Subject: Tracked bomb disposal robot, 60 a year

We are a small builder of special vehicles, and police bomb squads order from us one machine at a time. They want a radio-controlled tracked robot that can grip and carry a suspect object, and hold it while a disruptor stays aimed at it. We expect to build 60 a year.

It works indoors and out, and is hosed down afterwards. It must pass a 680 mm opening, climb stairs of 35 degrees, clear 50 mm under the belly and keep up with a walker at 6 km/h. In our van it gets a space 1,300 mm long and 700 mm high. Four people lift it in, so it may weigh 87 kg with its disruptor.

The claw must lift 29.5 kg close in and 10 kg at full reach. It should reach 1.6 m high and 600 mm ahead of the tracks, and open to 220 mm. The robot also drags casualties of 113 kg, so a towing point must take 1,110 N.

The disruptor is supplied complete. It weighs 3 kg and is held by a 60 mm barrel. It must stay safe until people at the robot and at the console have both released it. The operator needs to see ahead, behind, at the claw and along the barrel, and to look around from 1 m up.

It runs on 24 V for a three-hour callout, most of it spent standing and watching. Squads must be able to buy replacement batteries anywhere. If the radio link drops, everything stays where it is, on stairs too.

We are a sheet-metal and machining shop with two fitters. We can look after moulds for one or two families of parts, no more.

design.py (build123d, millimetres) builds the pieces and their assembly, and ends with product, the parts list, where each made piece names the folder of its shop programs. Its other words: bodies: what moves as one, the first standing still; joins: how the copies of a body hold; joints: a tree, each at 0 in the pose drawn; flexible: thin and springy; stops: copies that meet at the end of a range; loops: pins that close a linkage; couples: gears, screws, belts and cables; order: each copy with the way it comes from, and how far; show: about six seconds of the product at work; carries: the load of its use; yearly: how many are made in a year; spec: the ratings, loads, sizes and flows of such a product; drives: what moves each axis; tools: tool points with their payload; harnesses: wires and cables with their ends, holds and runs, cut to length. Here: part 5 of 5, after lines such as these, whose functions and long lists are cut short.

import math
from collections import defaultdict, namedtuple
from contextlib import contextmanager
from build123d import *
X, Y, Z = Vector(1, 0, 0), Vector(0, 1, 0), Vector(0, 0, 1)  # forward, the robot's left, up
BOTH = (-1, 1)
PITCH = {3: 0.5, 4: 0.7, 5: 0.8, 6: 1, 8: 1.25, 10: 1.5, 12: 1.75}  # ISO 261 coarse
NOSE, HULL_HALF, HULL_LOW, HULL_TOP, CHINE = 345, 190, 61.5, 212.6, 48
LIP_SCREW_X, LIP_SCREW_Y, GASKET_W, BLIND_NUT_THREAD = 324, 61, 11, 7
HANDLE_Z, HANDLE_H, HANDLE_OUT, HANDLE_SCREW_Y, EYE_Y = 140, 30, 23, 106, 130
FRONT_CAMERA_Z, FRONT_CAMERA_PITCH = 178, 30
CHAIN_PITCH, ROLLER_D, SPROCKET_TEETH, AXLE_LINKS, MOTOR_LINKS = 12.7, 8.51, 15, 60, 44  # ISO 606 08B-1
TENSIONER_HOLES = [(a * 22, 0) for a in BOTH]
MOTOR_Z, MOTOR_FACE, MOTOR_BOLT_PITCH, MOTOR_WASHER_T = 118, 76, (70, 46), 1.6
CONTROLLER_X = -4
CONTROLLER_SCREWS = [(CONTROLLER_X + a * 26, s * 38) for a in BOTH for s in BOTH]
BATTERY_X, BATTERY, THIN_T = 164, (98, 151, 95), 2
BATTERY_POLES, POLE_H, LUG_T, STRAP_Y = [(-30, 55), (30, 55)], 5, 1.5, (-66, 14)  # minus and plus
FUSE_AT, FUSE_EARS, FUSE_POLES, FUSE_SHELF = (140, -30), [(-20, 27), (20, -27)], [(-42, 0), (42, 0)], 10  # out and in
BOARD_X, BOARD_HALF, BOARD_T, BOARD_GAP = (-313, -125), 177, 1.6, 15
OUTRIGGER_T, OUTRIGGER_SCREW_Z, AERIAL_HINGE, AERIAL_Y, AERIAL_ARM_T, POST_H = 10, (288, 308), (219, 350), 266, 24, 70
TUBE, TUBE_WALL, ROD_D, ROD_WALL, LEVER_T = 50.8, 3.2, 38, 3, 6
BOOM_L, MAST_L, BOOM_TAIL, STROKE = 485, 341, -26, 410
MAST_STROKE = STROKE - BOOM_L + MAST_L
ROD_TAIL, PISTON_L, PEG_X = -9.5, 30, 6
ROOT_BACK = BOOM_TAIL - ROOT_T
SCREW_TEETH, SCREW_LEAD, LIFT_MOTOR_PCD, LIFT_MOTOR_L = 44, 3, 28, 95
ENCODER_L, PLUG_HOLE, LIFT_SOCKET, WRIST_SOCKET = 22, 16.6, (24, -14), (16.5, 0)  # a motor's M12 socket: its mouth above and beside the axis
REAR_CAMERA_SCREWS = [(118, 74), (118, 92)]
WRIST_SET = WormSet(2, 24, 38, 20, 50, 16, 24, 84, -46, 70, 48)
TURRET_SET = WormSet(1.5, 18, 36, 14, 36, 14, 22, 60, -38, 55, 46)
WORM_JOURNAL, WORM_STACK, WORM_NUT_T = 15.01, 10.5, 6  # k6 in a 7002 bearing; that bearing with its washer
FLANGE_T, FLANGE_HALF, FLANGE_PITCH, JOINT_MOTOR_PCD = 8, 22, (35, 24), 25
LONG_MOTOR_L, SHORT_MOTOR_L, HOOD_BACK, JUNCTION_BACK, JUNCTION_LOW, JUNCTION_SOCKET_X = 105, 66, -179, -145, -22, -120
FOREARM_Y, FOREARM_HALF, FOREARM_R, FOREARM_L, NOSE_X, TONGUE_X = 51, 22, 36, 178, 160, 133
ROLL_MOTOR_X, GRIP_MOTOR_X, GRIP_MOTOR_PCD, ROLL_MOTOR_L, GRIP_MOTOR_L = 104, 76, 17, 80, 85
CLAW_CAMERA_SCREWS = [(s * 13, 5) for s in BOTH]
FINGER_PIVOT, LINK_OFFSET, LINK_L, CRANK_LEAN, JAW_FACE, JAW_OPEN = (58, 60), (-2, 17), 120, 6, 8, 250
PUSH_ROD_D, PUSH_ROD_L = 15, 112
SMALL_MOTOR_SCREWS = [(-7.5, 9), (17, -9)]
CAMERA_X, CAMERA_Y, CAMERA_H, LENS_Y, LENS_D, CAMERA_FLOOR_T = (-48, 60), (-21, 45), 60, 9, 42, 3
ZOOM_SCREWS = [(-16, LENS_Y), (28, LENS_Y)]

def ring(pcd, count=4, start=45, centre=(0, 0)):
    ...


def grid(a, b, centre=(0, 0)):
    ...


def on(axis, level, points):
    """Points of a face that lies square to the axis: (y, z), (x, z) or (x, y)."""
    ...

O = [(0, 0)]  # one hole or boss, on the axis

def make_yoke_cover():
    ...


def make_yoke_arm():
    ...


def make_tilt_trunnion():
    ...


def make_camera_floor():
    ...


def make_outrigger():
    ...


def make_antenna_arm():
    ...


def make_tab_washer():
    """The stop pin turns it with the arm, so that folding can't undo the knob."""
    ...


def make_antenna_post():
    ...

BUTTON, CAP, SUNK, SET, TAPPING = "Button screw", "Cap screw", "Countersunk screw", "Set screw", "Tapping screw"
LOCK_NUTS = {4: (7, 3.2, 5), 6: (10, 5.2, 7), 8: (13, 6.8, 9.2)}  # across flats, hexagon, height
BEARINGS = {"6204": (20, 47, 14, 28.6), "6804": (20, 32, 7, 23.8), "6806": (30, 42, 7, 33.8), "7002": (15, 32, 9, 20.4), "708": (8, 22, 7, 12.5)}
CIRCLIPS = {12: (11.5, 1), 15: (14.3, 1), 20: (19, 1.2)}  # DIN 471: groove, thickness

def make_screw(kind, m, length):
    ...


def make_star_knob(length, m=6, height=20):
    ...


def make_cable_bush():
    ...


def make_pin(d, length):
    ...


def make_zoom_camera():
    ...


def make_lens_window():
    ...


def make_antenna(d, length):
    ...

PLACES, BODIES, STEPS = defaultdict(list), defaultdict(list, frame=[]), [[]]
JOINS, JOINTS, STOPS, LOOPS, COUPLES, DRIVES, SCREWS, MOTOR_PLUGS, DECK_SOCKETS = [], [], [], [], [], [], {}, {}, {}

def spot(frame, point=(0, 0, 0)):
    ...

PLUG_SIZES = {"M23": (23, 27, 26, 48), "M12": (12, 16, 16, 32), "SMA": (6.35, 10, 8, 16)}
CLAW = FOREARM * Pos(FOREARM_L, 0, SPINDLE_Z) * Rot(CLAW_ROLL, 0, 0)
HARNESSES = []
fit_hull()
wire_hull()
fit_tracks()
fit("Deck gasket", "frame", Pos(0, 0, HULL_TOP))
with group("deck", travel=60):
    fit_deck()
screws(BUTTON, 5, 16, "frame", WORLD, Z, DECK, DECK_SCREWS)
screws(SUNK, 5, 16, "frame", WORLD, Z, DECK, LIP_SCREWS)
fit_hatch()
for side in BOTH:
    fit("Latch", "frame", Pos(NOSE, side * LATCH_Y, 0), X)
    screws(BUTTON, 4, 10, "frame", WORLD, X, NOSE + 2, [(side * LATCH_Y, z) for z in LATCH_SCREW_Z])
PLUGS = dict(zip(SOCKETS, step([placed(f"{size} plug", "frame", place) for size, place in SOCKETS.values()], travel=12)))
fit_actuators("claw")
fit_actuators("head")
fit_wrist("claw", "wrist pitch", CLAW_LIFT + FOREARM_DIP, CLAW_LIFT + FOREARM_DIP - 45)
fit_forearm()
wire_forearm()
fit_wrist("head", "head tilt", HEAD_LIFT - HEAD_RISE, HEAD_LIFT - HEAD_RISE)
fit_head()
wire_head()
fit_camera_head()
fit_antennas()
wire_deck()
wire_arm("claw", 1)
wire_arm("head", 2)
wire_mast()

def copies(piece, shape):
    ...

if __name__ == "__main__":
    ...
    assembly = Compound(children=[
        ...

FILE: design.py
        *copies("Lens window", make_lens_window()),  # Lens window
        *copies("Camera floor", make_camera_floor()),  # Camera floor
        *copies("Zoom camera", make_zoom_camera()),  # Zoom camera
        *copies("Yoke arm", make_yoke_arm()),  # Yoke arm
        *copies("Tilt trunnion", make_tilt_trunnion()),  # Tilt trunnion
        *copies("Cable bush", make_cable_bush()),  # Cable bush
        *copies("Yoke cover", make_yoke_cover()),  # Yoke cover
        *copies("Outrigger", make_outrigger()),  # Outrigger
        *copies("Antenna arm", make_antenna_arm()),  # Antenna arm
        *copies("Tab washer", make_tab_washer()),  # Tab washer
        *copies("Stop pin", make_pin(4, 30)),  # Stop pin
        *copies("Antenna knob", make_star_knob(30)),  # Antenna knob
        *copies("Antenna post", make_antenna_post()),  # Antenna post
        *copies("Data antenna", make_antenna(34, 62)),  # Data antenna
        *copies("Video antenna", make_antenna(25, 165)),  # Video antenna
        *copies("Button screw M3x10", make_screw(BUTTON, 3, 10)),  # Button screw M3x10
        *copies("Button screw M3x12", make_screw(BUTTON, 3, 12)),  # Button screw M3x12
        *copies("Button screw M3x5", make_screw(BUTTON, 3, 5)),  # Button screw M3x5
        *copies("Button screw M3x6", make_screw(BUTTON, 3, 6)),  # Button screw M3x6
        *copies("Button screw M3x8", make_screw(BUTTON, 3, 8)),  # Button screw M3x8
        *copies("Button screw M4x10", make_screw(BUTTON, 4, 10)),  # Button screw M4x10
        *copies("Button screw M4x12", make_screw(BUTTON, 4, 12)),  # Button screw M4x12
        *copies("Button screw M4x16", make_screw(BUTTON, 4, 16)),  # Button screw M4x16
        *copies("Button screw M4x8", make_screw(BUTTON, 4, 8)),  # Button screw M4x8
        *copies("Button screw M5x10", make_screw(BUTTON, 5, 10)),  # Button screw M5x10
        *copies("Button screw M5x12", make_screw(BUTTON, 5, 12)),  # Button screw M5x12
        *copies("Button screw M5x16", make_screw(BUTTON, 5, 16)),  # Button screw M5x16
        *copies("Button screw M5x20", make_screw(BUTTON, 5, 20)),  # Button screw M5x20
        *copies("Button screw M6x14", make_screw(BUTTON, 6, 14)),  # Button screw M6x14
        *copies("Button screw M6x16", make_screw(BUTTON, 6, 16)),  # Button screw M6x16
        *copies("Button screw M6x20", make_screw(BUTTON, 6, 20)),  # Button screw M6x20
        *copies("Button screw M6x35", make_screw(BUTTON, 6, 35)),  # Button screw M6x35
        *copies("Button screw M8x16", make_screw(BUTTON, 8, 16)),  # Button screw M8x16
        *copies("Button screw M8x20", make_screw(BUTTON, 8, 20)),  # Button screw M8x20
        *copies("Cap screw M3x16", make_screw(CAP, 3, 16)),  # Cap screw M3x16
        *copies("Cap screw M3x30", make_screw(CAP, 3, 30)),  # Cap screw M3x30
        *copies("Cap screw M3x35", make_screw(CAP, 3, 35)),  # Cap screw M3x35
        *copies("Cap screw M4x20", make_screw(CAP, 4, 20)),  # Cap screw M4x20
        *copies("Cap screw M5x20", make_screw(CAP, 5, 20)),  # Cap screw M5x20
        *copies("Cap screw M5x65", make_screw(CAP, 5, 65)),  # Cap screw M5x65
        *copies("Cap screw M6x50", make_screw(CAP, 6, 50)),  # Cap screw M6x50
        *copies("Cap screw M8x20", make_screw(CAP, 8, 20)),  # Cap screw M8x20
        *copies("Countersunk screw M4x10", make_screw(SUNK, 4, 10)),  # Countersunk screw M4x10
        *copies("Countersunk screw M4x12", make_screw(SUNK, 4, 12)),  # Countersunk screw M4x12
        *copies("Countersunk screw M4x8", make_screw(SUNK, 4, 8)),  # Countersunk screw M4x8
        *copies("Countersunk screw M5x16", make_screw(SUNK, 5, 16)),  # Countersunk screw M5x16
        *copies("Countersunk screw M5x35", make_screw(SUNK, 5, 35)),  # Countersunk screw M5x35
        *copies("Countersunk screw M8x55", make_screw(SUNK, 8, 55)),  # Countersunk screw M8x55
        *copies("Set screw M4x10", make_screw(SET, 4, 10)),  # Set screw M4x10
        *copies("Set screw M4x5", make_screw(SET, 4, 5)),  # Set screw M4x5
        *copies("Set screw M4x6", make_screw(SET, 4, 6)),  # Set screw M4x6
        *copies("Set screw M6x12", make_screw(SET, 6, 12)),  # Set screw M6x12
        *copies("Set screw M6x8", make_screw(SET, 6, 8)),  # Set screw M6x8
        *copies("Set screw M8x8", make_screw(SET, 8, 8)),  # Set screw M8x8
        *copies("Tapping screw 2.9x13", make_screw(TAPPING, 2.9, 13)),  # Tapping screw 2.9x13
        *copies("Tapping screw 2.9x9.5", make_screw(TAPPING, 2.9, 9.5)),  # Tapping screw 2.9x9.5
    ])

ALUMINIUM, SHEET, STRONG, STEEL, STAINLESS, BRONZE, ACETAL = ("aluminium 6061-T6", "aluminium 5052-H32", "aluminium 7075-T6", "alloy steel 42CrMo4",
                                                              "stainless steel 303", "phosphor bronze", "acetal (POM)")
BLACK, ANODISED = "black paint", "black anodised"


def made(material, finish, names):
    return {name: {"folder": name.lower().replace(" ", "_"), "material": material, "finish": finish} for name in names.split(", ")}


def bought(name, material, finish, grams, threads=None):
    return {"bought": name, "material": material, "finish": finish, "grams": grams, **({"threads": threads} if threads else {})}


def thread(m, way, level, points, depth, male=False, pitch=None):
    return [{"male": male, "d": m, "pitch": pitch or PITCH[m], "from": list(p), "to": list(Vector(p) + way * depth)} for p in on(way, level, points)]


def gearmotor(piece, name, grams, holes, shaft_threads=None, depth=7, socket=None, length=0):
    name += ", multi-turn absolute encoder"
    plug = thread(12, -X, socket[0], [(socket[1], ENCODER_L / 2 - length)], 9, True, 1) if socket else []
    return {piece: bought(name, "steel", "steel", grams, thread(3, -Z, 0, holes, depth) + plug), f"{piece} shaft": bought(name, "steel", "steel", 14, shaft_threads)}


def connector(size, kind, pitch, grams):
    d = PLUG_SIZES[size][0]
    return {f"{size} socket": bought(f"{kind} board socket, IP67", "brass", "nickel", grams, thread(d, Z, BOARD_GAP, O, 18, True, pitch)),
            f"{size} nut": bought(f"panel nut for {size}", "brass", "nickel", grams / 9, thread(d, Z, 0, O, 3, pitch=pitch)),
            f"{size} plug": bought(f"{kind} angled cable plug, IP67", "PA6", "black plastic", 1.5 * grams, thread(d, -Z, 0, O, 8, pitch=pitch))}


WHEEL = "pneumatic wheel 10 inch, 250 x 80, on a 4 inch split rim with four bolt holes"
DRIVE_MOTOR = "right-angle gear motor 24 V 400 W, 20 to 1, 160 rpm, 24 N m, with spring-applied brake"
ACTUATOR = "electric linear actuator 24 V, 3000 N, 9 mm/s, stroke 152, with end switches and potentiometer"
SMALL_CHAIN = "energy chain 9 x 11, R20, with end brackets"
SLIP_RING = "capsule slip ring 12 mm, 12 ways, 2 A"

product = {
    "name": "Tracked bomb disposal robot with claw arm and disruptor arm",
    "yearly": 60,
    "pieces": {
        **made(SHEET, BLACK, "Hull tub, Hull side, Deck, Hatch"),
        **made(SHEET, ANODISED, "Track guide, Yoke cover, Rail cap, Tab washer"),
        **made(SHEET, "aluminium", "Motor cradle, Battery tray, Battery strap"),
        **made("aluminium 6063-T6", "aluminium", "Rail, Mast rail"),
        **made(ALUMINIUM, ANODISED, "Handle, Axle housing, Wheel hub, Guide spacer, Tower foot, Tower, Mast quadrant, Actuator anchor, Pin spacer, Boom tube, Mast tube, "
               "Lever plate, Mast plate, Boom rod, Mast rod, Root block, Gear cover, Wrist case, Wrist lid, Turret case, Turret lid, Motor flange, Forearm case, "
               "Forearm lid, Nose block, Motor carrier, Camera box, Cable guard, Head cheek, Head plate, Sight box, Clamp riser, Barrel clamp, Mast collar, Yoke, "
               "Yoke arm, Camera case, Camera floor, Lens bezel, Outrigger"),
        **made(STRONG, ANODISED, "Claw bow, Finger, Finger link, Pan post"),
        **made(STRONG, "#c9a227 anodised", "Claw tip"),
        **made(STEEL, "zinc steel", "Axle, Cross pin, Output shaft, Claw spindle"),
        **made(STEEL, "blackened steel", "Screw gear"),
        **made("case-hardening steel 16MnCr5", "blackened steel", "Spindle gear, Pinion"),  # case-hardened, for 1380 MPa on the flanks at the roll's rated torque
        **made(STAINLESS, "stainless steel", "Pivot pin"),
        **made(ACETAL, "black plastic", "Piston, Mouth block, Tilt trunnion"),
        **made("PA12", "black plastic", "Root hood, Mast hood, Motor hood, Head hood, Junction box, Slip ring stay, Yoke plug, Pod base, Pod cap"),
        **made("PA6-GF30", "black plastic", "Track horn"),  # 45 MPa under the 230 N of a laden skid turn
        **made("rubber NR", "black rubber", "Track, Jaw pad"),
        **made("rubber EPDM", "black rubber", "Deck gasket, Camera gasket, Claw camera gasket"),
        **made("foam", "black rubber", "Hatch gasket"),
        **made("FR4", "green plastic", "Main board"),
        **{name: {**made(STEEL, "steel", name)[name], "threads": thread(15, Z, gears.seat + WORM_STACK + 1, O, WORM_NUT_T - 0.5, True, 1)}
           for name, gears in (("Worm", WRIST_SET), ("Turret worm", TURRET_SET))},
        "Push rod": {**made(STRONG, ANODISED, "Push rod")["Push rod"], "threads": thread(12, Z, -PUSH_ROD_L, O, 14, pitch=1)},
        "Grip nut": {**made(BRONZE, "bronze", "Grip nut")["Grip nut"], "threads": thread(12, Z, 2, O, 10, True, 1) + thread(8, Z, -3, O, 15)},
        "Antenna post": {**made(ALUMINIUM, ANODISED, "Antenna post")["Antenna post"], "threads": thread(12, Z, -15, O, 11.5, True) + thread(10, -Z, POST_H, O, 13)},
        "Antenna arm": {**made(ALUMINIUM, ANODISED, "Antenna arm")["Antenna arm"],
                        "threads": thread(12, Z, AERIAL_HINGE[1] - 8, [(0, AERIAL_Y)], 16) + thread(6, X, -AERIAL_ARM_T / 2, [AERIAL_HINGE], AERIAL_ARM_T)},
        **SCREWS,
        **{f"Lock nut M{m}": {"bought": f"ISO10511 M{m}"} for m in LOCK_NUTS},
        **{f"Bearing {size} {race} ring": {"bought": f"BEARING {size}"} for size in BEARINGS if size not in ("6806", "7002", "708") for race in ("inner", "outer")},
        **{f"Bearing 6806 {race} ring": bought("sealed ball bearing 6806-2RS, 30 x 42 x 7", "bearing steel", "steel", 13) for race in ("inner", "outer")},
        **{f"Bearing 7002 {race} ring": bought("angular contact ball bearing 7002, 15 x 32 x 9", "bearing steel", "steel", 15) for race in ("inner", "outer")},  # 4.2 kN of thrust
        **{f"Bearing 708 {race} ring": bought("sealed angular contact ball bearing 708, 8 x 22 x 7", "bearing steel", "steel", grams) for race, grams in (("inner", 3.5), ("outer", 8.5))},  # 1.6 kN of thrust
        **{f"Sealing washer M{m}": bought(f"bonded seal M{m}, steel with NBR lip", "steel", "zinc steel", m / 16) for m in (4, 5, 6, 8)},
        **{f"Circlip {d}": {**bought(f"external circlip DIN 471 {d} x {t}", "spring steel", "blackened steel", d / 15), "flexible": True} for d, (_, t) in CIRCLIPS.items()},
        **{f"Key {w}x{n}": bought(f"parallel key DIN 6885 A {w} x {h} x {n}", "steel C45", "steel", round(w * h * n / 130)) for w, h, n in ((6, 6, 25), (6, 6, 50), (8, 7, 28))},
        **{f"{use} knob": bought(f"{kind} knob 32, M{m} x {n}", "PA6 and steel", "black plastic", 16, thread(m, -Z, 0, O, n, True))
           for use, kind, m, n in (("Mast", "flat star", 8, 20), ("Collar", "star", 6, 12), ("Antenna", "star", 6, 30))},
        **{f"{colour} binding post": bought(f"insulated binding post M6, {colour.lower()}", "brass", f"{colour.lower()} plastic", 9, thread(6, -Z, 0, O, 7, True)) for colour in ("Red", "Black")},
        **{f"{kind} lead screw": bought(f"lead screw Tr12 x 3 with bronze nut, stroke {n}", "stainless steel", "stainless steel", 0.8 * n + 40, thread(8, Z, ROOT_BACK - 19.5, O, 8, True))
           for kind, n in (("Boom", STROKE), ("Mast", MAST_STROKE))},
        **{f"{kind} lead nut": bought(f"lead screw Tr12 x 3 with bronze nut, stroke {n}", "bronze", "bronze", 170, [t for s in BOTH for t in thread(6, Y * s, s * 9.5, [(PEG_X, 0)], 6.3)])
           for kind, n in (("Boom", STROKE), ("Mast", MAST_STROKE))},
        "Thin nut M8": {"bought": "ISO4035 M8"},
        "Clinch nut": {"bought": "CLINCH M6"},
        "Clinch nut M4": {"bought": "CLINCH M4"},
        "Blind nut": bought("self-clinching blind nut M5", "steel", "zinc steel", 1.8, thread(5, Z, -0.9, O, BLIND_NUT_THREAD)),
        "Stud": {"bought": "STUD M6x20"},
        "Insert": {"bought": "INSERT M5x9"},
        "Support washer": bought("support washer DIN 988 S 15 x 21 x 1.5", "spring steel", "blackened steel", 1.9),
        "Friction washer": bought("washer 8.2 x 16 x 2", "PA6", "white plastic", 0.35),
        "Brake lining": bought("friction washer 6.2 x 14 x 2 of brake lining", "phenolic laminate", "dark grey plastic", 0.4),
        "Brake washer": bought("hardened washer 6.2 x 14 x 1", "stainless steel", "stainless steel", 1),
        "Disc spring": {**bought("disc spring DIN 2093 A 12.5, 650 N", "spring steel", "blackened steel", 0.5), "flexible": True},
        "Washer M3": {"bought": "ISO7089 M3"},
        "Large washer M6": bought("large washer ISO7093 M6, 18 x 1.6", "mild steel", "zinc steel", 2.8),
        "Rod pin": {"bought": "ISO2338 6x12"},
        "Dowel": bought("hardened dowel pin ISO 8734, 5 m6 x 18", "bearing steel", "steel", 2.7),
        "Distance ring": bought("distance ring 30 x 33.5 x 1.5", "steel", "steel", 2),
        "Bearing nut": bought("self-locking slotted bearing nut M15 x 1", "steel", "blackened steel", 13, thread(15, Z, 0, O, WORM_NUT_T, pitch=1)),
        **{name: bought(f"throated worm wheel of CuAl10Ni, module {gears.m}, {gears.teeth} teeth, for {gears.centres} centres, bore 30, keyway 8", "bronze", "bronze", grams)
           for name, gears, grams in (("Worm wheel", WRIST_SET, 510), ("Turret wheel", TURRET_SET, 255))},
        "Rod wiper": bought("rod wiper 38 x 44 x 4", "rubber NBR", "black rubber", 2),
        "Grommet": bought("push-in grommet 9 x 5.6", "rubber EPDM", "black rubber", 0.3),
        "Track carcass": bought("endless rubber belt EP 250/2 with two polyester plies, 92 x 3, 1928 long", "rubber NR", "black rubber", 620),
        "Chain tensioner": bought("screw-set chain tensioner for 08B-1, with arc shoe", "PA6", "black plastic", 40, thread(4, Z, 0, TENSIONER_HOLES, 8)),
        "Breather": bought("splash-proof breather M25 x 1.5 with flame gauze and seal", "PA6", "black plastic", 10, thread(25, -Z, 0, O, 10, True, 1.5)),
        "Breather nut": bought("panel nut M25 x 1.5", "PA6", "black plastic", 1, thread(25, Z, 0, O, 3, pitch=1.5)),
        "Key switch": bought("sealed key switch 19 mm, 32 V 2 A; the key comes out when it is off", "brass", "nickel", 35, thread(19, -Z, 0, O, 12, True, 1)),
        "Key switch nut": bought("panel nut M19 x 1", "brass", "nickel", 3.5, thread(19, Z, 0, O, 3, pitch=1)),
        "Microphone": bought("waterproof electret microphone 9.7 x 5 with lead", "aluminium", "black plastic", 1),
        "Clamp latch": bought("toggle latch 56 with catch, for round work", "stainless steel", "stainless steel", 30),
        "Clinch nut M8": bought("self-clinching nut M8", "steel", "zinc steel", 3.5, thread(8, Z, -0.9, O, 6.4)),
        "Fuse block": bought("power distribution block 32 V, with a sealed 100 A contactor and fuses of 80, 20 and 5 A", "PA6", "black plastic", 210,
                             thread(6, Z, FUSE_SHELF, FUSE_POLES, 11, True)),
        "Charge socket": bought("two-pole charging socket 32 V 7 A, M16 x 1.5, with seal and cap", "brass", "nickel", 25, thread(16, -Z, 0, O, 10, True, 1.5)),
        "Slot nut": bought("T-slot nut for slot 8, M8", "steel", "zinc steel", 11, thread(8, Z, -6, O, 7.5)),
        "Standoff": bought("hexagon standoff M3 x 15, male and female", "brass", "nickel", 3, thread(3, Z, 0, O, 8) + thread(3, Z, BOARD_GAP, O, 5, True)),
        "Horn screw": bought("flange-head screw for plastics 5 x 14", "stainless steel", "stainless steel", 3.2, thread(5, -Z, 0, O, 14, True, -2.2)),
        "Claw pin": bought("shoulder screw 5 x 20, M4, class 12.9", STEEL, "blackened steel", 5, thread(4, -Z, -20, O, 5, True)),
        "Crank pin": bought("shoulder screw 5 x 16, M4, class 12.9", STEEL, "blackened steel", 4.5, thread(4, -Z, -16, O, 5, True)),
        "Axle seal": bought("shaft seal DIN 3760 A 25 x 47 x 7", "rubber NBR", "black rubber", 14),
        "Housing seal": bought("O-ring 54 x 2", "rubber NBR", "black rubber", 0.7),
        "Shaft seal": bought("shaft seal G 30 x 37 x 4", "rubber NBR", "black rubber", 3),
        "Bore cap": bought("sealing end cap 32 x 7", "rubber NBR", "black rubber", 7),
        "Cable bush": bought("sleeve grommet 5.5 x 16", "rubber", "black rubber", 0.3),
        "Tie mount": bought("self-adhesive cable tie mount 19 x 19", "PA6", "black plastic", 0.8),
        "Stop pin": {"bought": "ISO2338 4x30"},
        "Pivot bush": bought("flanged bush 20 x 23 x 10.5, steel-backed PTFE", "bronze", "bronze", 11),
        "Linch pin": bought("linch pin 4.5 with spring ring clip", "steel", "zinc steel", 8),
        "Linch pin ring": bought("linch pin 4.5 with spring ring clip", "spring steel", "zinc steel", 4),
        "Tow eye": bought("towing eye with M8 x 38 shank", "stainless steel", "stainless steel", 55, thread(8, -Z, 0, O, 38, True)),
        "Bumper": bought("rubber foot 38 x 13 with steel washer", "rubber", "black rubber", 16),
        "Latch": bought("toggle latch 110 with draw hook", "stainless steel", "stainless steel", 90),
        "Catch plate": bought("catch plate for toggle latch 110", "stainless steel", "stainless steel", 30),
        "Tyre": bought(WHEEL, "rubber", "black rubber", 750),
        "Rim": bought(WHEEL, "steel", BLACK, 380),
        "Sprocket": bought("sprocket 08B-1, 15 teeth, bore 20, keyway 6", "steel C45", "steel", 320, thread(6, -X, 22.5, [(0, 14)], 10)),
        "Axle chain": bought(f"drive chain, ISO 606 08B-1, loop of {AXLE_LINKS} links", "steel", "steel", 525),
        "Motor chain": bought(f"drive chain, ISO 606 08B-1, loop of {MOTOR_LINKS} links", "steel", "steel", 385),
        "Drive motor": bought(DRIVE_MOTOR, "aluminium and steel", "dark grey paint", 3500, thread(6, -Z, 0, grid(*MOTOR_BOLT_PITCH), 14)),
        "Drive motor shaft": bought(DRIVE_MOTOR, "steel", "steel", 130),
        "Drive controller": bought("two-channel motor controller 24 V, 2 x 45 A, 60 A peak, with two brake outputs", "aluminium", "aluminium", 150,
                                   thread(4, Z, 0, [(x - CONTROLLER_X, y) for x, y in CONTROLLER_SCREWS], 8)),
        "Battery": bought("high-rate sealed lead-acid battery 12 V 13 Ah, with M6 studs", "ABS and lead", "dark grey plastic", 3900,
                          thread(6, Z, BATTERY[2] + POLE_H, BATTERY_POLES, 11, True)),
        "Main switch": bought("lit main switch and circuit breaker 32 V 25 A, 22 mm", "PA6", "red plastic", 80, thread(22, Z, 0, O, 14, True, 1)),
        "Switch nut": bought("panel nut M22 x 1", "brass", "nickel", 7, thread(22, Z, 0, O, 3, pitch=1)),
        **connector("M23", "M23 19-pole", 1, 50),
        **connector("M12", "M12 5-pole", 1, 14),
        **connector("SMA", "SMA", 0.706, 4),
        "Panel socket": bought("M12 12-pole panel socket, M16 x 1.5", "brass", "nickel", 18, thread(16, -Z, 0, O, 7, True, 1.5) + thread(12, Z, 4, O, 10, True, 1)),
        "Socket nut": bought("panel nut M16 x 1.5", "brass", "nickel", 2.8, thread(16, Z, 0, O, 3, pitch=1.5)),
        "Straight plug": bought("M12 12-pole cable plug, IP67", "PA6", "black plastic", 20, thread(12, -Z, 0, O, 8, pitch=1)),
        "Speaker": bought("weatherproof talk-back speaker 57 mm, 8 ohm, 1 W", "steel", "black plastic", 45),
        "Front camera": bought("drive camera 12 V 2 W with infrared lamps, front flange", "aluminium", "dark grey paint", 70, thread(3, -Z, 0, grid(FRONT_CAMERA_PITCH, FRONT_CAMERA_PITCH), 7)),
        "Rear camera": bought("drive camera 12 V 2 W with infrared lamps, sealed case", "aluminium", BLACK, 110,
                              [t for s in BOTH for t in thread(4, Y * -s, s * TUBE / 2, REAR_CAMERA_SCREWS, 9)]),
        "Claw camera": bought("colour camera 12 V 2 W with LED lamps", "aluminium", "dark grey paint", 45, thread(3, -Z, 0, CLAW_CAMERA_SCREWS, 7)),
        "Aiming camera": bought("aiming camera 12 V 2 W with two green lasers and a lamp", "aluminium", "dark grey paint", 40, thread(3, -Z, 0, [(s * 12, 0) for s in BOTH], 7)),
        "Zoom camera": bought("26x zoom block camera 12 V 4 W", "aluminium", "dark grey paint", 230, thread(3, Z, CAMERA_FLOOR_T - CAMERA_H / 2, ZOOM_SCREWS, 7)),
        "Lens window": bought("round glass window 44 x 2", "glass", "clear", 8),
        "Data antenna": bought("stub antenna 900 MHz with lead, M10 stud", "ABS", "black plastic", 70, thread(10, -Z, 0, O, 10, True)),
        "Video antenna": bought("collinear antenna 2.4 GHz with lead, M10 stud", "ABS", "black plastic", 90, thread(10, -Z, 0, O, 10, True)),
        "Disruptor": bought("recoilless disruptor, complete", "stainless steel", "stainless steel", 3000),
        "Actuator housing": bought(ACTUATOR, "aluminium and steel", "#7a6238 paint", 700),
        "Actuator tube": bought(ACTUATOR, "aluminium", "aluminium", 90),
        "Actuator collar": bought(ACTUATOR, "aluminium", "#7a6238 paint", 25),
        "Actuator rod": bought(ACTUATOR, "stainless steel", "chrome", 200),
        **gearmotor("Telescope motor", "planetary gear motor 36 mm, 24 V, 240 rpm, 1.8 N m, coreless, IP65", 420, ring(LIFT_MOTOR_PCD), socket=LIFT_SOCKET, length=LIFT_MOTOR_L),
        **gearmotor("Wrist motor", "planetary gear motor 36 mm, 24 V, 40 rpm, 10 N m, coreless, IP65", 520, ring(JOINT_MOTOR_PCD), socket=WRIST_SOCKET, length=LONG_MOTOR_L),
        **gearmotor("Turret motor", "planetary gear motor 32 mm, 24 V, 45 rpm, 3.5 N m", 290, ring(JOINT_MOTOR_PCD)),
        **gearmotor("Roll motor", "planetary gear motor 32 mm, 24 V, 15 rpm, 8 N m", 350, ring(JOINT_MOTOR_PCD)),
        **gearmotor("Grip motor", "planetary gear motor 22 mm with 2.6 kN thrust bearing and M8 lead screw, 24 V, 130 rpm, 1.6 N m, coreless", 180, ring(GRIP_MOTOR_PCD, 2, 0),
                    thread(8, Z, 3, O, FOREARM_L - GRIP_MOTOR_X - 9, True)),

        **gearmotor("Camera motor", "worm gear motor 24 V 7 rpm, 0.5 N m, 34 x 26", 70, SMALL_MOTOR_SCREWS, depth=18),
        "Slip ring": bought(SLIP_RING, "PA6", "black plastic", 8),
        "Slip ring hub": bought(SLIP_RING, "PA6", "black plastic", 2),
        "Claw energy chain": bought("energy chain 12 x 23, R55, with end brackets", "PA6", "black plastic", 110),
        "Head energy chain": bought("energy chain 12 x 23, R55, with end brackets", "PA6", "black plastic", 110),
        "Mast energy chain": bought(SMALL_CHAIN, "PA6", "black plastic", 33),
        "Mast chain bracket": bought(SMALL_CHAIN, "PA6", "black plastic", 2),
    },
    "bodies": BODIES,
    "joins": JOINS,
    "joints": JOINTS,
    "stops": STOPS,
    "loops": LOOPS,
    "couples": COUPLES,
    "drives": DRIVES,
    "tools": [{"on": "Claw spindle-1", "at": spot(CLAW, (FINGER_PIVOT[0] + LINK_L + 30, 0, 0)), "payload_kg": 29.5}],
    # Rails: two 12 V 13 Ah batteries in series feed the fuse block by 16 mm2: 53 A at rated load, 83 A on stairs. It has three branches.
    #   DRIVES: an 80 A fuse and the contactor, for the drive controller alone, so that radios and arms outlive a fault there. CHARGE: 5 A.
    #   +24V: a 20 A fuse and the main switch, for the board, 12 A. The board holds the contactor in, so the switch, or a lost link, cuts every drive and drops the brakes.
    #   On the board: +24V_FUSED, 20 A, watched for deep discharge; +24V_COILS, 1.5 A; +12V 3 A (TPS5430) for the video radio, and +12V_FUSED, 2 A, for six
    #   cameras and ten encoders; +5V 3 A (TPS5430) for data radio and speaker; +3V3 0.8 A for logic, tilt sensor, video switch and buffer, microphone and potentiometers.
    # Drive motors, 20 A, 35 A on stairs, 58 A for three seconds, and their brakes, 0.5 A: drive controller, by Drive right and Drive left; orders by Drive signals.
    # The other motors' rated current and limit follow; those of 3 A have a DRV8245 each (0.4 W), the rest a DRV8871. Potentiometers go to the ADC.
    # Four shoulder actuators, 3 and 3.5 A: by the Actuator cables. Arm telescopes and wrists, 3 and 3.5 A: by Claw arm and Head arm. Mast, 1 and 1.9 A: by Mast.
    # Roll, 0.9 and 1.4 A, grip, 1.5 and 1.9 A, and the claw camera: by Claw arm and Forearm.
    # Turret, 1.2 and 1.9 A: by Head arm and Turret; aiming cameras and binding posts go on through its slip ring, by Sight.
    # Pan and tilt, 0.3 and 0.9 A, and the zoom camera: by Mast, its slip ring, and Yoke. Speaker and microphone: by Audio pod.
    # Tool circuits, isolated, 24 V 0.8 A: relay contacts keep each pair of binding posts shorted, and cut off on both poles. Three things must agree to feed it:
    #   the key switch on the deck (by Tool key), the arming relay, which the data radio holds in while the console's key is turned, and the processor's relay.
    "harnesses": HARNESSES,
    "carries": [{"on": ["Claw tip-1", "Claw tip-2"], "newtons": 290}],  # rated with the boom drawn in; with both booms out it needs level ground
    "order": STEPS[0],
    "show": [
        {"move": {"right drive": 180, "left drive": 180, "camera pan": 40, "grip": 40}, "seconds": 1.5},
        {"move": {"claw shoulder": -30, "wrist pitch": -10, "claw roll": 57, "claw telescope": -60, "camera pan": 0, "camera tilt": -25}, "seconds": 1.5},
        {"move": {"grip": -15}, "seconds": 0.8},
        {"move": {"claw shoulder": 35, "wrist pitch": -20, "claw telescope": 20, "camera tilt": 15}, "seconds": 1.5},
        {"move": {"head shoulder": -12, "head telescope": 60, "head tilt": 75, "head rotation": 25, "mast telescope": 40}, "seconds": 1.5},
    ],
    "spec": {"grams": 87000, "volts": 24, "run_hours": 3,
             "size": [None, 603, None], "loads": [{"on": "Tow eye-1", "newtons": 1110, "way": [1, 0, 0], "at": [NOSE + HANDLE_OUT + 30, -EYE_Y, HANDLE_Z]}]},
}
